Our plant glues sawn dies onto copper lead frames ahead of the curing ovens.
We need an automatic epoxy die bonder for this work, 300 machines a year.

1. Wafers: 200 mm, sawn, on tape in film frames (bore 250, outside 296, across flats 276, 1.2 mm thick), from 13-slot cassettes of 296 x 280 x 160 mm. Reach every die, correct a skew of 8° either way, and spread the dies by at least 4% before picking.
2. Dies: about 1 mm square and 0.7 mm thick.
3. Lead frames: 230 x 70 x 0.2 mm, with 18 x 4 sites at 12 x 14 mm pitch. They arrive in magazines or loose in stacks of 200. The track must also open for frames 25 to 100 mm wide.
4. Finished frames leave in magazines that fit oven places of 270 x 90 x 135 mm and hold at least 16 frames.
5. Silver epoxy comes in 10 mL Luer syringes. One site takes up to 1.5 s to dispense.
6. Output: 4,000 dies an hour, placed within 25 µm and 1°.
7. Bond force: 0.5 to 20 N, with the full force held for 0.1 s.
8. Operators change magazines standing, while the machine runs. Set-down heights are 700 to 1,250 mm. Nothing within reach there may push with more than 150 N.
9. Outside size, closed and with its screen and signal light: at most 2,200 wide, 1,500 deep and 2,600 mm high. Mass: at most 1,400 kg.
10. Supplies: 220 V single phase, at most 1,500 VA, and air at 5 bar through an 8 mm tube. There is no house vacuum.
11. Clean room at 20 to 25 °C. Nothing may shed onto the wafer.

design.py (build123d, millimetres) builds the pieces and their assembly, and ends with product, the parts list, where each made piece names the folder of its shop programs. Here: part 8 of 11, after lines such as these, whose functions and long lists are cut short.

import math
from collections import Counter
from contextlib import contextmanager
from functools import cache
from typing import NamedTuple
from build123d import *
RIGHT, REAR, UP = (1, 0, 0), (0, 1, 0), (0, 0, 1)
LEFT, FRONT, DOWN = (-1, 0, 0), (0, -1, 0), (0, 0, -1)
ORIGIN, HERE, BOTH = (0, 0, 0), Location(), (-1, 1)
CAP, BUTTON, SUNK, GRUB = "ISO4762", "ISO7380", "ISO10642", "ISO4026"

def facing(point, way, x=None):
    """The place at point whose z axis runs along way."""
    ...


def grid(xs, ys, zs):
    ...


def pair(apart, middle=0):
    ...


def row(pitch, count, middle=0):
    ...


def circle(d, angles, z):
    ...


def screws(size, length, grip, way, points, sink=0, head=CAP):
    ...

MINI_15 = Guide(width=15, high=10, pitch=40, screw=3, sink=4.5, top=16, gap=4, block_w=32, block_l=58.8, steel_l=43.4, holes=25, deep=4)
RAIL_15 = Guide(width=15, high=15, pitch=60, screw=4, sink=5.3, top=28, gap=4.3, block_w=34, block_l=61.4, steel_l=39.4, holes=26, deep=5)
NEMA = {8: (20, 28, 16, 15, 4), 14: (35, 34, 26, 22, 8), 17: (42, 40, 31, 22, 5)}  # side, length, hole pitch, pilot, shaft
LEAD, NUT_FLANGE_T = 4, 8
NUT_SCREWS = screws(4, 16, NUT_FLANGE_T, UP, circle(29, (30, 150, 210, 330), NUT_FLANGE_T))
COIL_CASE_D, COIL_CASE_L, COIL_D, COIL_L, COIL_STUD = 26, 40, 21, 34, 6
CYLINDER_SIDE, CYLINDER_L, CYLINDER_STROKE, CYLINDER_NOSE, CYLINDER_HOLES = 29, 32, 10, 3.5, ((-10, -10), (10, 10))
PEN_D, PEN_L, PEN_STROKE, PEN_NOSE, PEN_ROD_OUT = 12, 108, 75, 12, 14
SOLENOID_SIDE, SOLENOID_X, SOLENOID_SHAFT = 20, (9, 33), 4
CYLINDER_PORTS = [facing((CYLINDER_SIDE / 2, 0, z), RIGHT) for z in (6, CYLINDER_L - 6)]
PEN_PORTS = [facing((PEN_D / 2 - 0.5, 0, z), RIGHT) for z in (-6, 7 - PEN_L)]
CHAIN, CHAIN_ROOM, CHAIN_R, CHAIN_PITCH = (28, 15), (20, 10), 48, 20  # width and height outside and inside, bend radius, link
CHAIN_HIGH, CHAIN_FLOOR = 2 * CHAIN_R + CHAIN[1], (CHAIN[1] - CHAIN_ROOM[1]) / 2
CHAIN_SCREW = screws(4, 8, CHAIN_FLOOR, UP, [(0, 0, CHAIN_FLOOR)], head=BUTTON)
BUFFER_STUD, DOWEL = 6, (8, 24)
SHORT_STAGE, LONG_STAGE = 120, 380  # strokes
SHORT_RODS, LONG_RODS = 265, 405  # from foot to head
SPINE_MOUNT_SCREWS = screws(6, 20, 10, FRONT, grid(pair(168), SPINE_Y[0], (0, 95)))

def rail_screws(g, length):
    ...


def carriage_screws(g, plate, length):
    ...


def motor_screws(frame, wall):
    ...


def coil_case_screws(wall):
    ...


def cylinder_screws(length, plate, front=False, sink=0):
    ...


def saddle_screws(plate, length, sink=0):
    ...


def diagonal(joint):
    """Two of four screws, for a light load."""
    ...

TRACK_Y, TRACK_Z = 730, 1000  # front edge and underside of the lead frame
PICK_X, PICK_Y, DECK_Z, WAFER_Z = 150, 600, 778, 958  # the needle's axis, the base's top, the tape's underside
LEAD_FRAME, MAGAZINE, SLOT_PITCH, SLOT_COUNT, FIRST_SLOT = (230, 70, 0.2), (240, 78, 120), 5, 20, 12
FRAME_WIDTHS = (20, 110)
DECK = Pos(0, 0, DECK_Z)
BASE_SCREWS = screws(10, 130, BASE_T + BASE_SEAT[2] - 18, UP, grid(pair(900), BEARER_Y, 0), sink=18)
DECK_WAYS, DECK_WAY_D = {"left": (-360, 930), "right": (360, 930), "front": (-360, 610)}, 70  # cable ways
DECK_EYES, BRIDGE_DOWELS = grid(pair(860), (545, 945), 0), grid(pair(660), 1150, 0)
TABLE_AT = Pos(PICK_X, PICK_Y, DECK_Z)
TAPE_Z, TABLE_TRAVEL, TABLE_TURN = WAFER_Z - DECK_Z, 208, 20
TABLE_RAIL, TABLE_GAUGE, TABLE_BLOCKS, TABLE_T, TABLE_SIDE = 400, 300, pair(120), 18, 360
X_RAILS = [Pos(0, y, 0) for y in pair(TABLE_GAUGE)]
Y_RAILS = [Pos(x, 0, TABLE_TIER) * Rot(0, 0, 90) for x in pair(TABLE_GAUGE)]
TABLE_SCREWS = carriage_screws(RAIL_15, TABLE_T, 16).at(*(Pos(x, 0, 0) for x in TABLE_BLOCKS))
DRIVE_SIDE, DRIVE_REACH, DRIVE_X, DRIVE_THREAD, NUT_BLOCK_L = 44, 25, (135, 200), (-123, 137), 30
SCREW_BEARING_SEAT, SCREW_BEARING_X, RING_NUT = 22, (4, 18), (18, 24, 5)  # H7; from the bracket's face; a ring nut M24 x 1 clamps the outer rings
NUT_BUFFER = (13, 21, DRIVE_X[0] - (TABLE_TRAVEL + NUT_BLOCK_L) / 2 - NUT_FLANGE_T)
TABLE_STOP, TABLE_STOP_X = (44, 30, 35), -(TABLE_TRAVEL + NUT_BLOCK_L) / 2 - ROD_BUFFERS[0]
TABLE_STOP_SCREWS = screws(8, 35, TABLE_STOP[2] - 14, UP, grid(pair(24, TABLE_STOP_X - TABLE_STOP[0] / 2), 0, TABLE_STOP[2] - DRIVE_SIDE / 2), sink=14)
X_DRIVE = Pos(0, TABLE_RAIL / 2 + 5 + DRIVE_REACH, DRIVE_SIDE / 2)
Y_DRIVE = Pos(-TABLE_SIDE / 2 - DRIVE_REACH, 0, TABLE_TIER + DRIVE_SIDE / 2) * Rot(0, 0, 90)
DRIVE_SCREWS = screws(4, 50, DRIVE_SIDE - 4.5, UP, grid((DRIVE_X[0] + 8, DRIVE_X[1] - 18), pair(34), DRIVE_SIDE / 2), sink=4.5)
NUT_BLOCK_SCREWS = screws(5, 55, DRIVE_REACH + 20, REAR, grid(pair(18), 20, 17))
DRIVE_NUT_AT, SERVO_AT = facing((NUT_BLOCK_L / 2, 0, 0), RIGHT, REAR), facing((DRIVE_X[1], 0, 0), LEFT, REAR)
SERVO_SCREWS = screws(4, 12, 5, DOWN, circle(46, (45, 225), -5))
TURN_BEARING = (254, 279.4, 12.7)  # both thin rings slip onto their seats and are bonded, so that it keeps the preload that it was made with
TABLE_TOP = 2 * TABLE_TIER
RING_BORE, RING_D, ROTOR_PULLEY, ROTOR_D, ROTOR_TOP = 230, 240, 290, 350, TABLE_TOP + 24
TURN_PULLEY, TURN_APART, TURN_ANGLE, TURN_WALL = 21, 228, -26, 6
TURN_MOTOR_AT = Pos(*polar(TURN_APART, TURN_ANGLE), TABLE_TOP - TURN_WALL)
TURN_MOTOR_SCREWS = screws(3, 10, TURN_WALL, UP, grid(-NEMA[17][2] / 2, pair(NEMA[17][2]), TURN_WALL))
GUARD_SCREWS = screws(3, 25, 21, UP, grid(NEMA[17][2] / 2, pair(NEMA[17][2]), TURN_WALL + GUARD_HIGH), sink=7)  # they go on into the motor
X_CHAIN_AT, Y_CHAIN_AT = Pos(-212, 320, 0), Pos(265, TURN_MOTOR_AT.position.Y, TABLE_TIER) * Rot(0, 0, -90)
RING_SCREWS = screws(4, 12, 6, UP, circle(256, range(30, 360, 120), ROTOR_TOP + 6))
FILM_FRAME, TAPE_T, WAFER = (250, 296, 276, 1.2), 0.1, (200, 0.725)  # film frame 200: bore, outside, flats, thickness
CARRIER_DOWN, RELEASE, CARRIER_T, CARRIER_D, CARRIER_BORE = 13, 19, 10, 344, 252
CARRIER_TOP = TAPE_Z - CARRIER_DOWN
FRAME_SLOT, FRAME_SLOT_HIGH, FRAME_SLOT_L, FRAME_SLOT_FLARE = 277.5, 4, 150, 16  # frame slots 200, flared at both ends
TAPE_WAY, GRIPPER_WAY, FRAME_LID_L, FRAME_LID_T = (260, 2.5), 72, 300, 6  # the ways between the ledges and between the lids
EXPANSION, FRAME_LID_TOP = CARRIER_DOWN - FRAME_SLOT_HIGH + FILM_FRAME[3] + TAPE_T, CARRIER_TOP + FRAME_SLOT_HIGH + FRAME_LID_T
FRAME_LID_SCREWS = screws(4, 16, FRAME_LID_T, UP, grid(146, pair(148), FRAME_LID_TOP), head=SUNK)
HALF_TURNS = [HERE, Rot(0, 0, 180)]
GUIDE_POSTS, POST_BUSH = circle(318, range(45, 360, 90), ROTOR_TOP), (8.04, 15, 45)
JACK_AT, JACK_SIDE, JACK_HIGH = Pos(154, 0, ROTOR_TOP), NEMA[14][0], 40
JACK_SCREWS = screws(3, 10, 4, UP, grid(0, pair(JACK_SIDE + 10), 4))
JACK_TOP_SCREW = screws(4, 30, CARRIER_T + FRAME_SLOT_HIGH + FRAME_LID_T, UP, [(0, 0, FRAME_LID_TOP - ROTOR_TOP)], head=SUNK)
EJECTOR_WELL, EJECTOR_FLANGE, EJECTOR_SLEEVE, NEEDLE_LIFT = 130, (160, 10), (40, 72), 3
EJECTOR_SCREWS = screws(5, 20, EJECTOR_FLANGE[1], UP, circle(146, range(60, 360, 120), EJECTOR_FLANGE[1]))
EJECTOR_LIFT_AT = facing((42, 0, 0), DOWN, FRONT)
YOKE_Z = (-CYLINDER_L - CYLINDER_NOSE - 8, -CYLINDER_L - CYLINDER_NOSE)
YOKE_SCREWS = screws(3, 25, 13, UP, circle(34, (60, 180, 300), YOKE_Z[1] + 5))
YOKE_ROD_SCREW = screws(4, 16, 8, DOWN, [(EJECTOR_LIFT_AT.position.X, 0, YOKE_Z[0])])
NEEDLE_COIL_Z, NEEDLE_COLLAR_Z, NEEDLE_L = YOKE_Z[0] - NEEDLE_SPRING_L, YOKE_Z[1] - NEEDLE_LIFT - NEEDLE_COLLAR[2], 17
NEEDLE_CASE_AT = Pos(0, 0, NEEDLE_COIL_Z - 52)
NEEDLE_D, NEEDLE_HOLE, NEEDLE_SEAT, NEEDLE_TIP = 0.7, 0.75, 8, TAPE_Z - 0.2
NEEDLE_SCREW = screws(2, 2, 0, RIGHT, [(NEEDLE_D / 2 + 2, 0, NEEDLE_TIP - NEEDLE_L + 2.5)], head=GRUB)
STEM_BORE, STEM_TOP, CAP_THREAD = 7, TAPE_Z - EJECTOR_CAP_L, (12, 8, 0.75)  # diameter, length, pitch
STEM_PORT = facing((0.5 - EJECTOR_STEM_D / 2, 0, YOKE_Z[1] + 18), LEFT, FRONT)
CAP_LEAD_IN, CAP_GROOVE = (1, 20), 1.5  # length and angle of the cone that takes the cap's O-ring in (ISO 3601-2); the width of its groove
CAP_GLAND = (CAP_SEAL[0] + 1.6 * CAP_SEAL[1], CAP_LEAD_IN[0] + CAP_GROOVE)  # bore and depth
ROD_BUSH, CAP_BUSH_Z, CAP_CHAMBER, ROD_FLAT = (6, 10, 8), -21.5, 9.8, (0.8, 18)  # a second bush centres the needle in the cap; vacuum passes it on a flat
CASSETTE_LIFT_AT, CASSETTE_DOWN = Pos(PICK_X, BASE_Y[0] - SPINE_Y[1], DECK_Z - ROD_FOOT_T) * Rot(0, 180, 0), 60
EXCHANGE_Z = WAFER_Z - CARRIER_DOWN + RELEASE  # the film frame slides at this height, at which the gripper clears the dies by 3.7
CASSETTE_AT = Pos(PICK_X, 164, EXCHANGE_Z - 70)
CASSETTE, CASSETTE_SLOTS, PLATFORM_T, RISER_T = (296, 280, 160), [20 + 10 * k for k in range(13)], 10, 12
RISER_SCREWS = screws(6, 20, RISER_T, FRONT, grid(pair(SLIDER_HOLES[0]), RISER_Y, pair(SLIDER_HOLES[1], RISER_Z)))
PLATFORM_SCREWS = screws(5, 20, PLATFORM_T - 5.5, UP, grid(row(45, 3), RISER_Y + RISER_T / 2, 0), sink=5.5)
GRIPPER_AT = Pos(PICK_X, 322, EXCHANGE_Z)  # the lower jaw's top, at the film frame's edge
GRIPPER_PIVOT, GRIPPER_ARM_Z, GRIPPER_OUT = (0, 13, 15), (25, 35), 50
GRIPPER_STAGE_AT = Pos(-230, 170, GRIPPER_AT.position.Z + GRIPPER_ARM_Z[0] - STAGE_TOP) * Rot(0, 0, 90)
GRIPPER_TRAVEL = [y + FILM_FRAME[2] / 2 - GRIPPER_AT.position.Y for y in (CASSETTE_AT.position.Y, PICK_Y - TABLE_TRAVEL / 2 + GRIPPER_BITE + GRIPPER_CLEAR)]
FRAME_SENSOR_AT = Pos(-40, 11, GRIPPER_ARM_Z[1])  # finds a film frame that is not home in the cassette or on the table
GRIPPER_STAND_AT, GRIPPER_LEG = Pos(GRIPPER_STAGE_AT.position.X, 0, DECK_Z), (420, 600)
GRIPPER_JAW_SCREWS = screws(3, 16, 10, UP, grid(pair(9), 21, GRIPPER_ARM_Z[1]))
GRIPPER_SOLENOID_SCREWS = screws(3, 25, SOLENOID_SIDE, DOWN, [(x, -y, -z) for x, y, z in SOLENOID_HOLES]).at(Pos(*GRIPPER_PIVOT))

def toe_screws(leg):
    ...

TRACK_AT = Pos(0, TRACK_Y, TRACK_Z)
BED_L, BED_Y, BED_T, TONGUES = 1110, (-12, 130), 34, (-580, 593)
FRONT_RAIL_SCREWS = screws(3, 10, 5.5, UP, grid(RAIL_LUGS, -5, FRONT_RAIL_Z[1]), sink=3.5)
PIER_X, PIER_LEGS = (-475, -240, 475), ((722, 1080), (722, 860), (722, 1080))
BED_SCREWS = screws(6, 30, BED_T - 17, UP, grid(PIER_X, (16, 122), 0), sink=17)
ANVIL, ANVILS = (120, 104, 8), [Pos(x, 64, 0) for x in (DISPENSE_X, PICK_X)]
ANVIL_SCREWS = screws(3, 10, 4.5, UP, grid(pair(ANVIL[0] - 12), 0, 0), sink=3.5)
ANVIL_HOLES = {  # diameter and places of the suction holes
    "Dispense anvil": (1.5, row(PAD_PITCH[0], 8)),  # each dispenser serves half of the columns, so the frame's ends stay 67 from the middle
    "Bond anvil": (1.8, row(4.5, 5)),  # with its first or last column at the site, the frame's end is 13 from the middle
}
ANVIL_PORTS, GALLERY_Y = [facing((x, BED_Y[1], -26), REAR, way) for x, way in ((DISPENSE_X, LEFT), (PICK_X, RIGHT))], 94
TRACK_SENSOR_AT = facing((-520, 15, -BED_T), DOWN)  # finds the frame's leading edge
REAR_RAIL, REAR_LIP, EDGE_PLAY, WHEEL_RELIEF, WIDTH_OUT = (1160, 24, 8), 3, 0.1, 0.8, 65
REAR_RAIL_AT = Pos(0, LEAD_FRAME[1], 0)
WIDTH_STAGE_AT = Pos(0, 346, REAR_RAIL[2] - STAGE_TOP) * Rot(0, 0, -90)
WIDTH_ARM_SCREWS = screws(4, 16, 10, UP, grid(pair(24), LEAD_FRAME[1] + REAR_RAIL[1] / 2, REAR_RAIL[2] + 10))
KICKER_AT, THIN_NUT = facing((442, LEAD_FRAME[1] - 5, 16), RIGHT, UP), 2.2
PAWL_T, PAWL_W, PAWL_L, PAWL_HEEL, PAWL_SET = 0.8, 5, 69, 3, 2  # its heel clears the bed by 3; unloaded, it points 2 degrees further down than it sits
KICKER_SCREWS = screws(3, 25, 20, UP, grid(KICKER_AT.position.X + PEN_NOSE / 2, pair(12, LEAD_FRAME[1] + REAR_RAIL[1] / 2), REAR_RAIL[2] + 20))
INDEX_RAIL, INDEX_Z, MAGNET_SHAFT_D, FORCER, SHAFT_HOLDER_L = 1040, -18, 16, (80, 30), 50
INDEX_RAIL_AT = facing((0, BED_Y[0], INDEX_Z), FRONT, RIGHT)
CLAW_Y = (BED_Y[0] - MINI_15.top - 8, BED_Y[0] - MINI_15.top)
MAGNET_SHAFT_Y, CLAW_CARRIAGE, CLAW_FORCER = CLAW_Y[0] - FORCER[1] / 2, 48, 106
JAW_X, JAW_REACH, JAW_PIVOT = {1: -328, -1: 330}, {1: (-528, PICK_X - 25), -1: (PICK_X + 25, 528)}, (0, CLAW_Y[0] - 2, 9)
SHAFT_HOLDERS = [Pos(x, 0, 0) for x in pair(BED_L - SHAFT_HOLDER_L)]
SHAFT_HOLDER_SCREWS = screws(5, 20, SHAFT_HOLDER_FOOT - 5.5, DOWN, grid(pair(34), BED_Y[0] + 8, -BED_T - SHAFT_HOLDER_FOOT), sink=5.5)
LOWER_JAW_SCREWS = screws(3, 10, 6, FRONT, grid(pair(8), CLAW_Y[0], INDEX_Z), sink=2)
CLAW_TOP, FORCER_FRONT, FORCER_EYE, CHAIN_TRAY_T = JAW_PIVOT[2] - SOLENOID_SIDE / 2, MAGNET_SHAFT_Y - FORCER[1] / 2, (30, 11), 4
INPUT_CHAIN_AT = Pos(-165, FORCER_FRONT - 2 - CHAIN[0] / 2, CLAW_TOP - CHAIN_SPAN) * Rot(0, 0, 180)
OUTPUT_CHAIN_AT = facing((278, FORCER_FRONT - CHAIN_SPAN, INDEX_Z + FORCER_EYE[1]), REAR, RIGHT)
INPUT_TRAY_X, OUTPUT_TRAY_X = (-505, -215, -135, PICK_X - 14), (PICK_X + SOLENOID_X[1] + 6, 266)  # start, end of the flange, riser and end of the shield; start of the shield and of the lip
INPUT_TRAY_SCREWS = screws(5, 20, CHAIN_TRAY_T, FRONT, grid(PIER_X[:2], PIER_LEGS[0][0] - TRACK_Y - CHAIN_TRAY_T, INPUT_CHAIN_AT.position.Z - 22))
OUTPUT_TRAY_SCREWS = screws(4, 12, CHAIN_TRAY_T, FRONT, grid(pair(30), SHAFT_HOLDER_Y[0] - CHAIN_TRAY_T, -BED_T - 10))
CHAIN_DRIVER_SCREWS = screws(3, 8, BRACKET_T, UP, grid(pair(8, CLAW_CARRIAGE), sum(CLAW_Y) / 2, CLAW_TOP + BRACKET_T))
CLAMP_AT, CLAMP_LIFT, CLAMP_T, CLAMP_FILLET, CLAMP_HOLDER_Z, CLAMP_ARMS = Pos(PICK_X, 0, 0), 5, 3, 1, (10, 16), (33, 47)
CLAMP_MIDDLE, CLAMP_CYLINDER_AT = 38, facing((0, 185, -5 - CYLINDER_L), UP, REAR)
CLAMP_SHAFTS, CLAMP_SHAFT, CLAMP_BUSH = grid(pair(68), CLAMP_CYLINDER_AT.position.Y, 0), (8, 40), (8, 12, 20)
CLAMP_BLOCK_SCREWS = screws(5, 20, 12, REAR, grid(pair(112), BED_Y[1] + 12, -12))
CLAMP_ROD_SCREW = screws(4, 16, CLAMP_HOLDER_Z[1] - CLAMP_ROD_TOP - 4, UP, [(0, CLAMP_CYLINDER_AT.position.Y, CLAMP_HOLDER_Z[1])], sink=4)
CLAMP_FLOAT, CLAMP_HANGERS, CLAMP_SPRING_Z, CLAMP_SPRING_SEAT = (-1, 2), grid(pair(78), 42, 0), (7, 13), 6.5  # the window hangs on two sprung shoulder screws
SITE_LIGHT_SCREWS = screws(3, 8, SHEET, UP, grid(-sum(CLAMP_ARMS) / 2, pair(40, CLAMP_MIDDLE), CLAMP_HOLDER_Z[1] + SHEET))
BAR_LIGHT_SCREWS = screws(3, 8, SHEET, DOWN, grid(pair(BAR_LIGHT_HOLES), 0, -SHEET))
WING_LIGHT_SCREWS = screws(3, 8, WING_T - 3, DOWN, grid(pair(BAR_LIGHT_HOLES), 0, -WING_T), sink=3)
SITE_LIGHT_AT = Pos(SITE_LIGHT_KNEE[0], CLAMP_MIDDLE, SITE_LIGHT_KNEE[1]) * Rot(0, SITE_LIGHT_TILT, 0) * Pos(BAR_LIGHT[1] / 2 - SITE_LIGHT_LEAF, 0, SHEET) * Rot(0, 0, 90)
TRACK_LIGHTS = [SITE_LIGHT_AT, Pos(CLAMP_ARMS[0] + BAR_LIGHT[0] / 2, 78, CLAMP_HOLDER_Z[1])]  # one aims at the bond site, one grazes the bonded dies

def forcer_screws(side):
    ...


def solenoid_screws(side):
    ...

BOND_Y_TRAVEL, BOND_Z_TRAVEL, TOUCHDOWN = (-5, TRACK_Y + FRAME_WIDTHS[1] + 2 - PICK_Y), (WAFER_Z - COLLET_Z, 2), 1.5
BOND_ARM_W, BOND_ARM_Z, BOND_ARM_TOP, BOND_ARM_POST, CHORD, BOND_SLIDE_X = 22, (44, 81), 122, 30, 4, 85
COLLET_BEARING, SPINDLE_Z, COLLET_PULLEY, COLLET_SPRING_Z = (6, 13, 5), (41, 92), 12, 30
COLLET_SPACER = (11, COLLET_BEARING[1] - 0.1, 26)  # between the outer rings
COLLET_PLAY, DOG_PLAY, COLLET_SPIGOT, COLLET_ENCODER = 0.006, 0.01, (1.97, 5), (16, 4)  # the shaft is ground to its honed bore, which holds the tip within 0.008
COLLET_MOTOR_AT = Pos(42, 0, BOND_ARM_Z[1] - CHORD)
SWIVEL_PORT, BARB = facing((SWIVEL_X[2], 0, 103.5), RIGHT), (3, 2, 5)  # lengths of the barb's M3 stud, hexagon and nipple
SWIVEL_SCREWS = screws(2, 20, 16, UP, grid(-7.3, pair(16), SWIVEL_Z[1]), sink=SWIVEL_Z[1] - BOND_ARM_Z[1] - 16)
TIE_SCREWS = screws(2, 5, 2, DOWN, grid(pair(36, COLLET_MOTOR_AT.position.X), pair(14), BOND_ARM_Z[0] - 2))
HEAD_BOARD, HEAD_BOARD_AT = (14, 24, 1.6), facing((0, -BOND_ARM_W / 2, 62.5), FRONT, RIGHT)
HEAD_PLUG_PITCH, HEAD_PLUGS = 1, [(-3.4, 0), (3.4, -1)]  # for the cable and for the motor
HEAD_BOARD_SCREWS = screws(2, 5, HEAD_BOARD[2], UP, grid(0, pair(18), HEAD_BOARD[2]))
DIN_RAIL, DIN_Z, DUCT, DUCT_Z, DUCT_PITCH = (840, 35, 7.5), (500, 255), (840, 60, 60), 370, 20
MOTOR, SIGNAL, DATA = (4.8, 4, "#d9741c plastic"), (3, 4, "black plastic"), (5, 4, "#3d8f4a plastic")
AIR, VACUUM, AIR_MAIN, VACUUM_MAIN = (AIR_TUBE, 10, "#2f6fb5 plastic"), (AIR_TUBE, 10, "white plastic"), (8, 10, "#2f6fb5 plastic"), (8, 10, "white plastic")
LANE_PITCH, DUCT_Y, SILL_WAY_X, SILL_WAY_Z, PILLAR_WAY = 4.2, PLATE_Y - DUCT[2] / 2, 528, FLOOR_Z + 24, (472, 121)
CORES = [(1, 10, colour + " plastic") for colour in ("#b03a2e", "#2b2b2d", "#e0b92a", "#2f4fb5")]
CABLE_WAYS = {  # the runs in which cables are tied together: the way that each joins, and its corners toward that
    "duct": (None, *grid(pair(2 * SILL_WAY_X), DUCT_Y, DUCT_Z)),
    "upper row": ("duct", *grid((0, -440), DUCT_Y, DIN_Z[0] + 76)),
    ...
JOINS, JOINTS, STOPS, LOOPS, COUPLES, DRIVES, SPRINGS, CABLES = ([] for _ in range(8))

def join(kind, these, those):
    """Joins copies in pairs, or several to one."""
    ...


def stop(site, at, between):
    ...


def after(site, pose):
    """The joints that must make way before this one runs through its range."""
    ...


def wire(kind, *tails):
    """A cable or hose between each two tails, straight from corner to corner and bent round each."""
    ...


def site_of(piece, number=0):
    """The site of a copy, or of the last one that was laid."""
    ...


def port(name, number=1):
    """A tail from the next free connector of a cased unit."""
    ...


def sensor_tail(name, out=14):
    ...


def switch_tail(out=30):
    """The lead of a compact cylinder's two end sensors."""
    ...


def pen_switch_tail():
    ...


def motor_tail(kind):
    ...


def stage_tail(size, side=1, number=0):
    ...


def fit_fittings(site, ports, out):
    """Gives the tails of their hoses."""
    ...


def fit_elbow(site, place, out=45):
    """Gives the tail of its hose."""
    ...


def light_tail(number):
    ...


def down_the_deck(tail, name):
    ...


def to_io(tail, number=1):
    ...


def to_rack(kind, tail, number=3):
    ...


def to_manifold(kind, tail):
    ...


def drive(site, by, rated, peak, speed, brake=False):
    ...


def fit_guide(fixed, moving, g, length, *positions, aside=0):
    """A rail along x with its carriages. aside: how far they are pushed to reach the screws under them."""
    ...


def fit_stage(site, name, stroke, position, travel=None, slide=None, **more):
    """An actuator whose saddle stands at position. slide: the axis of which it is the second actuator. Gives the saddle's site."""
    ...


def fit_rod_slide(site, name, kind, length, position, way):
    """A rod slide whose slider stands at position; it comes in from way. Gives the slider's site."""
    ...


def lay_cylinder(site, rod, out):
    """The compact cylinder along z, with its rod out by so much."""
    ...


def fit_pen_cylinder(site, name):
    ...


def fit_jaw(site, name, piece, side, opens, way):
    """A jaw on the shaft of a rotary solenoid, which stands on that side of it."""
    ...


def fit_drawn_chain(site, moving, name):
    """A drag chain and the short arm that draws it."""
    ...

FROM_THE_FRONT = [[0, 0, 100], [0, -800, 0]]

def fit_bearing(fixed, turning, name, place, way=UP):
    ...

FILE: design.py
def fit_base(site):
    deck = site.at(DECK)
    deck.put("Base", path=[[0, 0, 60], [0, 1000, 0]])
    deck.screw(BASE_SCREWS)
    join("press", deck.put("Dowel", *(Pos(x, y, -DOWEL[1] / 2) for x, y, _ in BRIDGE_DOWELS)), ["Base-1"])


def fit_ejector(machine):
    site = machine.at(TABLE_AT)
    stem = site.slide("ejector lift", UP, (-CYLINDER_STROKE, 0))
    needle = stem.slide("needle", UP, (0, NEEDLE_LIFT), (0, 0, NEEDLE_COIL_Z))
    with site.group("ejector", travel=200):
        stand = site.put("Ejector stand")
        join("press", site.put("Bush 16", way=DOWN) + site.put("Bush 16", Pos(0, 0, EJECTOR_SLEEVE[1] - 16)), stand)
        site.step(lay_cylinder(site.at(EJECTOR_LIFT_AT), stem, 0), DOWN)
        site.screw(cylinder_screws(16, EJECTOR_FLANGE[1]).at(EJECTOR_LIFT_AT))
        to_io(switch_tail(14).on(machine).via(z=600).into("rack"), 2)
        hoses = [(AIR, fit_elbow(site.at(EJECTOR_LIFT_AT), facing(place.position, RIGHT, (0, lean, 1)))) for place, lean in zip(CYLINDER_PORTS, (0.6, 0))]
        with site.group("ejector stem", DOWN, travel=200):
            stem.put("Ejector cup")
            drive(needle, stem.step(stem.lay("Voice coil case", NEEDLE_CASE_AT) + needle.lay("Voice coil", Pos(0, 0, NEEDLE_COIL_Z))), 9, 28, 100)
            stem.screw(coil_case_screws(6).at(NEEDLE_CASE_AT))
            spring = needle.put("Needle spring", Pos(0, 0, NEEDLE_COIL_Z))
            yoke = stem.put("Ejector yoke")
            with site.group("needle rod"):
                rod = needle.put("Needle rod", Pos(0, 0, NEEDLE_COIL_Z))
                collar = needle.put("Needle collar", Pos(0, 0, NEEDLE_COLLAR_Z), way=DOWN)
                join("glue", collar, rod)  # retaining compound
            needle.put("Needle", Pos(0, 0, NEEDLE_TIP))
            needle.screw(NEEDLE_SCREW)
            with site.group("stem with bush", travel=230):
                body = stem.put("Ejector stem")
                stem.put("Rod seal", Pos(0, 0, YOKE_Z[1] + 9), way=DOWN)
                join("press", stem.put("Bush 6", Pos(0, 0, YOKE_Z[1]), way=DOWN), body)
            stem.screw(YOKE_SCREWS)
            hoses.append((VACUUM, fit_elbow(stem, STEM_PORT)))
        stem.screw(YOKE_ROD_SCREW)
        stem.put("Cap seal", Pos(0, 0, STEM_TOP - CAP_THREAD[1] + CAP_GLAND[1] - CAP_GROOVE / 2))
        with site.group("ejector cap"):
            cap = stem.put("Ejector cap", Pos(0, 0, TAPE_Z))
            join("press", stem.put("Bush 6", Pos(0, 0, TAPE_Z + CAP_BUSH_Z), way=DOWN), cap)
    site.screw(EJECTOR_SCREWS)
    stop(needle, 0, collar + yoke)
    stop(needle, NEEDLE_LIFT, collar + body)
    # 4.5 to 5.6 N draw the needle under the cap when the power is off, against 2.2 N of vacuum and the seal's drag.
    SPRINGS.append({"copy": spring[0], "from": [needle.body, site.point((0, 0, NEEDLE_COIL_Z))], "to": [stem.body, site.point((0, 0, YOKE_Z[0]))]})
    for kind, hose in hoses:
        to_manifold(kind, hose.via(z=600).into("rack"))
    to_rack(SIGNAL, stem.tail((0, -COIL_CASE_D / 2, NEEDLE_CASE_AT.position.Z + COIL_CASE_L / 2), FRONT, 25).on(machine).via(z=600).into("rack"), 1)


def fit_table_drive(site, table):
    """Servo motor, coupling, bearing and ball screw of one table axis. Gives the tail of the motor's cable."""
    def along(x):
        return facing((x, 0, 0), RIGHT, REAR)

    moving, start = site.on(table), DRIVE_X[0]
    rotor, screw, nut = site.spindle(moving, RIGHT, ORIGIN, -360 / LEAD, ("Table screw", along(0)), ("Table nut", DRIVE_NUT_AT))
    with site.group(table.body + " drive"):
        bracket = site.put("Drive bracket")
        near = site.put("Nut buffer", along(start - NUT_BUFFER[2]), way=LEFT)
        rings = fit_bearing(site, rotor, "Screw bearing", along(start + SCREW_BEARING_X[0]), RIGHT)
        site.put("Ring nut", along(start + SCREW_BEARING_X[1]), way=RIGHT)  # set in thread locker
        site.step(screw + nut, LEFT)
        join("press", rings[1:], screw)
        rotor.put("Screw lock nut", along(start + SCREW_BEARING_X[1]), way=RIGHT)
        coupling = rotor.put("Coupling", along(start + 25), way=RIGHT)
        motor = site.step(site.lay("Servo motor", SERVO_AT) + rotor.lay("Servo shaft", SERVO_AT), RIGHT)
        join("clamp", screw + motor[1:], coupling)
        site.screw(SERVO_SCREWS.at(SERVO_AT))
        nut_block = moving.put("Nut block", way=LEFT, travel=150)
        moving.screw(NUT_SCREWS.at(DRIVE_NUT_AT))
    site.screw(DRIVE_SCREWS)
    moving.screw(NUT_BLOCK_SCREWS)
    with site.group(table.body + " stop", path=[site.way((-8, 0, 0)), [0, 0, 120]]):
        table_stop = site.put("Table stop")
        far = site.put("Foot buffer", along(TABLE_STOP_X), way=RIGHT)
    site.screw(TABLE_STOP_SCREWS)
    join("glue", far + near, table_stop + bracket)
    for end, copies in zip(pair(TABLE_TRAVEL), (nut_block + far, nut + near)):
        stop(table, end, copies)
    drive(table, motor, 450, 1400, 200)
    return site.at(SERVO_AT).tail((18, 0, -72), RIGHT, 40)


def fit_y_plate(table):
    """The plate comes with the turn motor under it. Gives the site of the motor's shaft, and the motor."""
    case = table.at(TURN_MOTOR_AT)
    shaft = case.hinge("wafer turn motor", UP)
    with table.group("y plate", travel=200):
        table.put("Y plate")
        motor = case.step(case.lay("Turn motor") + shaft.lay("Turn motor shaft"), DOWN)
        case.screw(TURN_MOTOR_SCREWS)
    return shaft, motor


def fit_wafer_table(machine):
    site, servos, chains = machine.at(TABLE_AT), [], []
    for name, axis, rails, place, chain in (("X", RIGHT, X_RAILS, X_DRIVE, X_CHAIN_AT), ("Y", REAR, Y_RAILS, Y_DRIVE, Y_CHAIN_AT)):
        table = site.slide(f"wafer {name.lower()}", axis, pair(TABLE_TRAVEL), (0, 0, place.position.Z))
        for rail_at in rails:
            fit_guide(site.at(rail_at), table, RAIL_15, TABLE_RAIL, *TABLE_BLOCKS, aside=40)
        if axis == RIGHT:
            table.put("X plate", travel=160)
        else:
            shaft, motor = fit_y_plate(table)
        table.screw(TABLE_SCREWS.at(*rails))
        servos.append(fit_table_drive(site.at(place), table))
        chains.append(fit_drawn_chain(site.at(chain), table, "Table chain"))
        site = table
    rotor = site.hinge("wafer turn", UP, pair(TABLE_TURN), (0, 0, TABLE_TOP))
    rings = fit_bearing(site, rotor, "Table bearing", Pos(0, 0, TABLE_TOP - TURN_BEARING[2]))
    wheel = rotor.put("Rotor")
    join("glue", rings, ["Y plate-1"] + wheel)  # retaining compound
    pulley = shaft.put("Turn pulley", Pos(0, 0, TURN_WALL + 2))
    join("glue", pulley, motor[1:])  # on the flat, with retaining compound
    belt = site.put("Turn belt", Pos(0, 0, TABLE_TOP + 3.5) * Rot(0, 0, TURN_ANGLE), in_place="wound")  # endless, and worked over the rotor's rim like a tyre
    COUPLES.append({"follows": shaft.body, "drive": rotor.body, "between": pulley + wheel, "belt": belt[0]})
    drive(rotor, motor, 3, 5, 90)
    site.put("Belt guard", TURN_MOTOR_AT)
    site.screw(GUARD_SCREWS.at(TURN_MOTOR_AT))
    carrier, jacks = rotor.slide("expander", UP, (0, RELEASE), (0, 0, CARRIER_TOP)), [turn * JACK_AT for turn in HALF_TURNS]
    rotor.put("Expander ring", Pos(0, 0, ROTOR_TOP))
    rotor.screw(RING_SCREWS)
    join("press", rotor.put("Guide post", *(Pos(x, y, z - 10) for x, y, z in GUIDE_POSTS)), wheel)
    for jack in jacks:
        names = rotor.step(rotor.lay("Expander jack", jack) + carrier.lay("Expander jack rod", jack))
    rotor.screw(JACK_SCREWS.at(*jacks), path=FROM_THE_FRONT)
    drive(carrier, names, 800, 900, 3)
    with site.group("frame carrier"):
        plate = carrier.put("Frame carrier", Pos(0, 0, CARRIER_TOP))
        join("press", carrier.put("Post bush", *(Pos(x, y, CARRIER_TOP - TAPE_WAY[1] - POST_BUSH[2]) for x, y, _ in GUIDE_POSTS), way=DOWN), plate)
    with site.group("wafer on tape"):
        tape = carrier.put("Tape", Pos(0, 0, TAPE_Z))
        join("glue", carrier.put("Film frame", Pos(0, 0, TAPE_Z - EXPANSION + TAPE_T)) + carrier.put("Wafer", Pos(0, 0, TAPE_Z + TAPE_T)), tape)
    carrier.put("Frame lid", *(turn * Pos(0, 0, CARRIER_TOP + FRAME_SLOT_HIGH) for turn in HALF_TURNS))
    carrier.screw(FRAME_LID_SCREWS.at(*HALF_TURNS), JACK_TOP_SCREW.at(*jacks))
    after(carrier, {site.body: -TABLE_TRAVEL / 2})
    wire_wafer_table(site, rotor, servos, *chains)


def wire_wafer_table(table, rotor, servos, x_chain, y_chain):
    saddle, lanes, level = table.on(y_chain), row(4.8, 4), CHAIN_HIGH - CHAIN[1] / 2
    near, far = (site_of("Expander jack", k + 1).tail((0, side * JACK_SIDE / 2, 12), (0, side, 0), 22).on(rotor) for k, side in enumerate(BOTH))
    jacks = [near.via(x=200), far.to(*circle(292, range(215, 330, 27), ROTOR_TOP + 12)).to((150, -56, ROTOR_TOP + 12)).via(x=200)]
    motor = site_of("Turn motor").tail((0, NEMA[17][0] / 2, 6 - NEMA[17][1]), REAR, 30)
    for kind, tail, across in zip((SIGNAL, SIGNAL, MOTOR), (*jacks, motor), lanes[1:]):
        tail = tail.on(y_chain.on(table)).via(y=across, z=level).chained(y_chain, "Table chain", across).on(saddle)
        tail = tail.to((190, 0, RAIL_15.top + 8), (190, 150, RAIL_15.top + 8), *grid((170, -260), 182 + across, RAIL_15.top - 5))  # under the X plate
        to_rack(kind, tail.on(x_chain.on(saddle)).via(y=across, z=level).chained(x_chain, "Table chain", across).into("deck", "left"), 1)
    moving = servos[1].on(x_chain.on(saddle)).via(y=lanes[0], z=level).chained(x_chain, "Table chain", lanes[0]).into("deck", "left")
    for k, tail in enumerate((down_the_deck(servos[0], "right"), moving)):
        wire(MOTOR, tail, port("Servo drive", k + 1).via(y=CABLE_WAYS["rack"][1][1]).into("rack"))


def fit_wafer_supply(site):
    lift = site.on(fit_rod_slide(site.at(CASSETTE_LIFT_AT), "cassette lift", "Lift", SHORT_RODS, CASSETTE_DOWN, FRONT)).at(CASSETTE_AT)
    site.screw(SPINE_MOUNT_SCREWS.at(CASSETTE_LIFT_AT))
    for kind, tail, x in ((MOTOR, motor_tail("Lift"), 80), (SIGNAL, sensor_tail("Home switch"), 60)):
        to_rack(kind, tail.on(site).via(x=x).to((x, DUCT_Y - 50, DUCT_Z + 65), (x, DUCT_Y, DUCT_Z + 65)).into("duct"))
    lift.put("Riser", way=FRONT)
    lift.screw(RISER_SCREWS)
    platform = lift.put("Platform")
    lift.screw(PLATFORM_SCREWS)
    cassette = lift.put("Cassette")
    join("rests", cassette, platform)
    join("rests", lift.put("Mounted wafer", Pos(0, 0, CASSETTE_SLOTS[6]), way=FRONT, travel=300), cassette)
    stand = site.at(GRIPPER_STAND_AT)
    stand.put("Gripper stand")
    stand.screw(toe_screws(GRIPPER_LEG))
    saddle = fit_stage(site.at(GRIPPER_STAGE_AT), "wafer gripper", LONG_STAGE, GRIPPER_OUT, GRIPPER_TRAVEL, path=FROM_THE_FRONT)
    to_rack(MOTOR, down_the_deck(stage_tail("Long").on(site).via(y=GRIPPER_LEG[0], z=DECK_Z + 20), "front"))
    arm = site.on(saddle).at(GRIPPER_AT)
    with site.group("gripper arm"):
        arm.put("Gripper arm")
        fit_jaw(arm.at(Pos(*GRIPPER_PIVOT)), "gripper jaw", "Gripper finger", 1, -8, DOWN)
        arm.put("Gripper anvil", way=DOWN)
        arm.screw(GRIPPER_SOLENOID_SCREWS, GRIPPER_JAW_SCREWS)
        arm.put("Frame sensor", FRAME_SENSOR_AT)
    saddle.screw(saddle_screws(10, 16))
    for tail, x in zip((site_of("Jaw solenoid").tail((SOLENOID_X[1], 0, 7), RIGHT).on(arm).to((SOLENOID_X[1] + 20, 21, GRIPPER_ARM_Z[1] + 6)).via(x=-60), sensor_tail("Frame sensor")), pair(4, -290)):
        tail = tail.on(site).to((x, GRIPPER_AT.position.Y + GRIPPER_PIVOT[1], EXCHANGE_Z + 55))
        to_io(down_the_deck(tail.to(*grid(x, 200, (EXCHANGE_Z + 55, DECK_Z + 20)), r=100), "front"))  # a loop for the stroke


def fit_indexers(site):
    heads = {side: site.slide(name + " indexer", RIGHT, [x - JAW_X[side] for x in JAW_REACH[side]], (JAW_X[side], CLAW_Y[1], INDEX_Z)).at(Pos(JAW_X[side], 0, 0)) for side, name in ((1, "input"), (-1, "output"))}
    after(heads[1], {heads[-1].body: JAW_REACH[-1][1] - JAW_X[-1]})
    blocks = [head.lay("Carriage 15", INDEX_RAIL_AT * Pos(side * CLAW_CARRIAGE, 0, 0))[0] for side, head in heads.items()]
    site.step(site.lay(f"Rail 15 x {INDEX_RAIL}", INDEX_RAIL_AT) + blocks, FRONT)
    joint = rail_screws(MINI_15, INDEX_RAIL).at(INDEX_RAIL_AT)
    hidden = [s for s in joint.seats if any(abs(s.position.X - JAW_X[side] - side * CLAW_CARRIAGE) < MINI_15.block_l / 2 + 3 for side in BOTH)]
    site.screw(joint._replace(seats=[s for s in joint.seats if s not in hidden]))
    for seat in hidden:
        site.screw(joint._replace(seats=[seat]), aside={name: [66, 0, 0] for name in blocks})
    with site.group("indexers", path=[[0, 0, -0.1], [0, -80, 0]]):
        shaft = site.lay("Magnet shaft", facing((-BED_L / 2, MAGNET_SHAFT_Y, INDEX_Z), RIGHT))
        forcers = [head.lay("Forcer", Pos(side * CLAW_FORCER, MAGNET_SHAFT_Y, INDEX_Z))[0] for side, head in heads.items()]
        site.step(shaft + forcers)
        for (side, head), forcer, holder in zip(heads.items(), forcers, SHAFT_HOLDERS):
            drive(head, shaft + [forcer], 10, 40, 1000)
            with site.group(head.body, REAR):
                head.put(f"{head.body.split()[0].title()} claw plate")
                head.put("Lower jaw", way=REAR)
                head.screw(LOWER_JAW_SCREWS)
            head.screw(forcer_screws(side))
            site.put("Shaft holder", holder, way=(-side, 0, 0))
        site.screw(screws(4, 10, 0, DOWN, [(0, MAGNET_SHAFT_Y, INDEX_Z - MAGNET_SHAFT_D / 2 - 10)], head=GRUB).at(*SHAFT_HOLDERS))
    site.screw(SHAFT_HOLDER_SCREWS.at(*SHAFT_HOLDERS))
    site.put("Front guide")
    site.screw(FRONT_RAIL_SCREWS)
    for side, head in heads.items():
        head.screw(carriage_screws(MINI_15, 8, 10).at(INDEX_RAIL_AT * Pos(side * CLAW_CARRIAGE, 0, 0)))
        fit_jaw(head.at(Pos(*JAW_PIVOT)), head.body.split()[0] + " jaw", "Upper jaw", side, 12, UP)
        head.screw(solenoid_screws(side))
    return heads


def fit_indexer_chains(site, heads):
    """The input's tray is on the piers already."""
    chains = {1: site.at(INPUT_CHAIN_AT), -1: site.at(OUTPUT_CHAIN_AT)}
    site.put("Output chain tray", path=[[0, -20, 0], [0, 0, 150], [-200, 0, 0], [0, -800, 0]])
    site.screw(OUTPUT_TRAY_SCREWS.at(SHAFT_HOLDERS[1]))
    for k, (side, name) in enumerate(((1, "Input cable band"), (-1, "Output cable band"))):
        way_in = [[0, 0, 220], [side * 100, 0, 0], [0, -800, 0]]
        chains[side].put(name, path=way_in)
        chains[side].screw(CHAIN_SCREW, path=[chains[side].way((0, 0, 30)), *way_in])
        y = FORCER_FRONT - (2 + CHAIN[0] / 2 if side > 0 else 1 + CHAIN[1] / 2)
        coil = site_of("Forcer", k + 1).tail((side * 28, -FORCER[1] / 2, FORCER_EYE[1]), FRONT, max(FORCER_FRONT - y, 10))
        solenoid = site_of("Jaw solenoid", k + 2).tail((SOLENOID_X[1] - 4, -side * SOLENOID_SIDE / 2, -6), (0, -side, 0), 12).on(heads[side]).via(x=side * (CLAW_FORCER + 20), y=y)
        coil, solenoid = (tail.chained(chains[side], name, across, lead_out=21 + side * across).on(site) for tail, across in zip((coil, solenoid), pair(5)))
        if side > 0:
            tails = [down_the_deck(tail.via(y=MAGNET_SHAFT_Y + v, x=INPUT_TRAY_X[1] + 15, z=DECK_Z + 60 - TRACK_Z).via(x=DECK_WAYS["front"][0]), "front") for tail, v in zip((coil, solenoid), pair(5))]
        else:
            tails = [down_the_deck(tail.via(y=OUTPUT_CHAIN_AT.position.Y - 20, x=BED_L / 2 - 10 + v, z=-60).via(y=60, z=DECK_Z + 60 - TRACK_Z), "right") for tail, v in zip((coil, solenoid), pair(5))]
        to_rack(MOTOR, tails[0], 2)
        to_io(tails[1])
    heads[1].put("Chain driver")
    heads[1].screw(CHAIN_DRIVER_SCREWS)


def fit_bar_light(site, bracket, place, way):
    with site.group(bracket.lower(), way):
        site.put(bracket)
        site.at(place).put("Bar light")
        site.screw(BAR_LIGHT_SCREWS.at(place))


def fit_window_clamp(site):
    holder = site.slide("window clamp", UP, (0, CLAMP_LIFT), CLAMP_CYLINDER_AT.position)
    window = holder.slide("window float", UP, CLAMP_FLOAT, (0, CLAMP_HANGERS[0][1], CLAMP_SPRING_Z[1]), holds_by="load", after={holder.body: CLAMP_LIFT})
    seats = [Pos(x, y, CLAMP_SPRING_Z[0]) for x, y, _ in CLAMP_HANGERS]
    with site.group("window clamp"):
        body = site.put("Clamp block")
        join("press", site.put("Clamp bush", *(Pos(x, y, -CLAMP_BUSH[2]) for x, y, _ in CLAMP_SHAFTS)), body)
        site.step(lay_cylinder(site.at(CLAMP_CYLINDER_AT), holder, CYLINDER_STROKE - CLAMP_LIFT), DOWN)
        site.screw(cylinder_screws(12, 5, front=True).at(CLAMP_CYLINDER_AT))
        hoses = fit_fittings(site.at(CLAMP_CYLINDER_AT), CYLINDER_PORTS, (55, 55))
        with site.group("clamp holder"):
            arms = holder.put("Clamp holder")
            join("press", holder.put("Clamp shaft", *(Pos(x, y, CLAMP_HOLDER_Z[1] - CLAMP_SHAFT[1]) for x, y, _ in CLAMP_SHAFTS), way=DOWN), arms)
            springs = window.put("Window spring", *seats, way=DOWN)
            plate = window.put("Window clamp", Pos(0, 0, LEAD_FRAME[2]), way=DOWN)
            hangers = window.put("Shoulder screw", *seats)
            fit_bar_light(holder, "Site light bracket", SITE_LIGHT_AT, UP)
            holder.put("Bar light", TRACK_LIGHTS[1])
            holder.screw(SITE_LIGHT_SCREWS, WING_LIGHT_SCREWS.at(TRACK_LIGHTS[1]))
        holder.screw(CLAMP_ROD_SCREW)
    site.screw(CLAMP_BLOCK_SCREWS)
    stop(holder, 0, arms + body)
    for end, copy in zip(CLAMP_FLOAT, (hangers[:1], plate)):
        stop(window, end, copy + arms)
    for spring, (x, y, _) in zip(springs, CLAMP_HANGERS):  # together they press the window down with 11 N
        SPRINGS.append({"copy": spring, "from": [window.body, site.point((x, y, CLAMP_SPRING_Z[0]))], "to": [holder.body, site.point((x, y, CLAMP_SPRING_Z[1]))]})
    to_io(switch_tail().on(site).via(x=DECK_WAYS["right"][0] - PICK_X).into("deck", "right"), 2)
    for hose in hoses:
        to_manifold(AIR, hose.on(site).via(x=DECK_WAYS["right"][0] - PICK_X).into("deck", "right"))
    for k, way in enumerate(("left", "right")):
        to_io(down_the_deck(light_tail(k + 1), way).via(x=DECK_WAYS[way][0]))

def fit_track(machine):
    site = machine.at(TRACK_AT)
    for x, leg, name in zip(PIER_X, PIER_LEGS, ("End pier", "Middle pier", "End pier")):
        pier = machine.at(Pos(x, 0, DECK_Z))
        pier.put(name)
        pier.screw(toe_screws(leg))
    site.put("Input chain tray")
    site.screw(INPUT_TRAY_SCREWS)
    with site.group("track", path=[[0, 0, 30], [1300, 0, 0]]):
        site.put("Track bed")
        for name, place in zip(ANVIL_HOLES, ANVILS):
            site.put(name, place)
        site.screw(ANVIL_SCREWS.at(*ANVILS))
        for place, way in zip(ANVIL_PORTS, DECK_WAYS):
            to_manifold(VACUUM, fit_elbow(site, place).via(x=DECK_WAYS[way][0]).into("deck", way))
        site.put("Track sensor", TRACK_SENSOR_AT, way=DOWN)
        to_io(sensor_tail("Track sensor").on(machine).via(z=DECK_Z + 70, y=DECK_WAYS["left"][1]).into("deck", "left"))
        heads = fit_indexers(site)
    site.screw(BED_SCREWS)
    fit_indexer_chains(site, heads)
    for side, head in heads.items():
        head.put("Lead frame", Pos(side * (LEAD_FRAME[0] / 2 - 10), LEAD_FRAME[1] / 2, 0), way=REAR)
    ends = [site.at(Pos(x, 0, 0)) for x in PIER_X[::2]]
    left = fit_stage(ends[0].at(WIDTH_STAGE_AT), "track width", SHORT_STAGE, WIDTH_OUT, [LEAD_FRAME[1] - wide for wide in FRAME_WIDTHS[::-1]])
    right = fit_stage(ends[1].at(WIDTH_STAGE_AT), "track width right", SHORT_STAGE, WIDTH_OUT, slide=left)  # its own motor runs in step with the left one
    for k, (side, way) in enumerate(zip(BOTH, DECK_WAYS)):
        to_rack(MOTOR, down_the_deck(stage_tail("Short", side, k + 1).on(machine).via(z=DECK_Z + 70), way), 2)
    after(left, {"window clamp": CLAMP_LIFT})
    guide = site.on(left)
    with site.group("rear guide"):
        guide.put("Rear guide", REAR_RAIL_AT)
        guide.put("Kicker block")
        guide.screw(KICKER_SCREWS)
        rod = fit_pen_cylinder(guide.at(KICKER_AT), "kicker")
        rod.put("Thin nut M4", Pos(0, 0, PEN_ROD_OUT))
        site.on(rod).put("Kicker pawl", Pos(KICKER_AT.position) * Pos(PEN_ROD_OUT + THIN_NUT, 0, 0), way=RIGHT)
        rod.put("Thin nut M4", Pos(0, 0, PEN_ROD_OUT + THIN_NUT + PAWL_T))
        to_io(pen_switch_tail().on(machine).via(z=TRACK_Z + 30, x=DECK_WAYS["right"][0], y=DECK_WAYS["right"][1]).into("deck", "right"), 2)
    for end, saddle in zip(ends, (left, right)):
        end.on(left).put("Width arm")
        end.on(left).screw(WIDTH_ARM_SCREWS)
        saddle.screw(diagonal(saddle_screws(10, 16)))
    for place, out in zip(PEN_PORTS, (140, 125)):
        hose = fit_elbow(guide.at(KICKER_AT), facing(place.position, RIGHT, FRONT), out)
        to_manifold(AIR, hose.via(x=DECK_WAYS["right"][0]).into("deck", "right"))
    fit_window_clamp(site.at(CLAMP_AT))


def fit_bond_arm(arm):
    """Gives the tails of the collet's hose, the board's cable and the encoder's."""
    spindle = arm.hinge("collet turn", UP, (-180, 180), (0, 0, sum(BOND_ARM_Z) / 2))
    shaft = spindle.slide("touchdown", UP, (0, TOUCHDOWN), (0, 0, sum(BOND_ARM_Z) / 2), holds_by="load")
    body = arm.put("Bond arm")
    spacer = Pos(0, 0, BOND_ARM_Z[0] + COLLET_BEARING[2])
    upper = fit_bearing(arm, spindle, "Collet bearing", spacer * Pos(0, 0, COLLET_SPACER[2]), DOWN)
    arm.put("Collet spacer", spacer, way=DOWN)
    lower = fit_bearing(arm, spindle, "Collet bearing", Pos(0, 0, BOND_ARM_Z[0]), DOWN)
    sleeve = spindle.put("Collet spindle", way=DOWN)
    join("glue", lower + upper, (body + sleeve) * 2)  # retaining compound
    motor = arm.at(COLLET_MOTOR_AT)
    rotor = motor.hinge("collet motor", UP)
    names = motor.step(motor.lay("Collet motor") + rotor.lay("Collet motor shaft"), DOWN)
    motor.screw(motor_screws(8, CHORD))
    arm.put("Arm tie", Pos(0, 0, BOND_ARM_Z[0]), way=DOWN)
    arm.screw(TIE_SCREWS)
    pulleys = rotor.put("Collet motor pulley", Pos(0, 0, CHORD + 2.5)) + spindle.put("Collet pulley", Pos(0, 0, BOND_ARM_Z[1] + 2.5) * HALF_TURNS[1])
    join("glue", pulleys, names[1:] + sleeve)
    belt = arm.put("Collet belt", Pos(0, 0, BOND_ARM_Z[1] + 4.5), in_place="wound")  # endless, and slipped over both pulleys
    COUPLES.append({"follows": rotor.body, "drive": spindle.body, "between": pulleys, "belt": belt[0]})
    drive(spindle, names, 0.01, 0.015, 1800)
    with arm.group("collet", DOWN):
        stem = shaft.put("Collet shaft")
        join("press", shaft.put("Collet tip", way=DOWN), stem)
        spring = shaft.put("Collet spring", Pos(0, 0, COLLET_SPRING_Z))
    collar = shaft.put("Collet collar", Pos(0, 0, SPINDLE_Z[1]))
    join("glue", collar, stem)  # retaining compound
    SPRINGS.append({"copy": spring[0], "from": [shaft.body, arm.point((0, 0, COLLET_SPRING_Z))], "to": [spindle.body, arm.point((0, 0, SPINDLE_Z[0]))]})
    stop(shaft, 0, collar + sleeve)
    stop(shaft, TOUCHDOWN, stem + sleeve)
    with arm.group("vacuum swivel"):
        arm.put("Vacuum swivel")
        arm.at(SWIVEL_PORT).put("Hose barb")
    arm.screw(SWIVEL_SCREWS)  # tightened while the spigot centres it
    arm.put("Head board", HEAD_BOARD_AT, way=FRONT)
    arm.screw(HEAD_BOARD_SCREWS.at(HEAD_BOARD_AT))
    board = arm.at(HEAD_BOARD_AT)
    for kind, pin in zip(CORES, row(HEAD_PLUG_PITCH, len(CORES))):
        wire(kind, motor.tail((0, -NEMA[8][0] / 2, pin - 22), FRONT, 12), board.at(Pos(*HEAD_PLUGS[1])).tail((0, pin, HEAD_BOARD[2]), out=10))
    hose = arm.at(SWIVEL_PORT).tail((0, 0, BARB[1]), out=16).on(arm).to((60, -30, 84), (100, -30, 84))
    cables = board.tail((*HEAD_PLUGS[0], HEAD_BOARD[2]), out=14), motor.tail((0, -COLLET_ENCODER[0] / 2, -NEMA[8][1] - COLLET_ENCODER[1] / 2), FRONT, 22)
    return [hose, *(cable.on(arm).via(x=100) for cable in cables)]
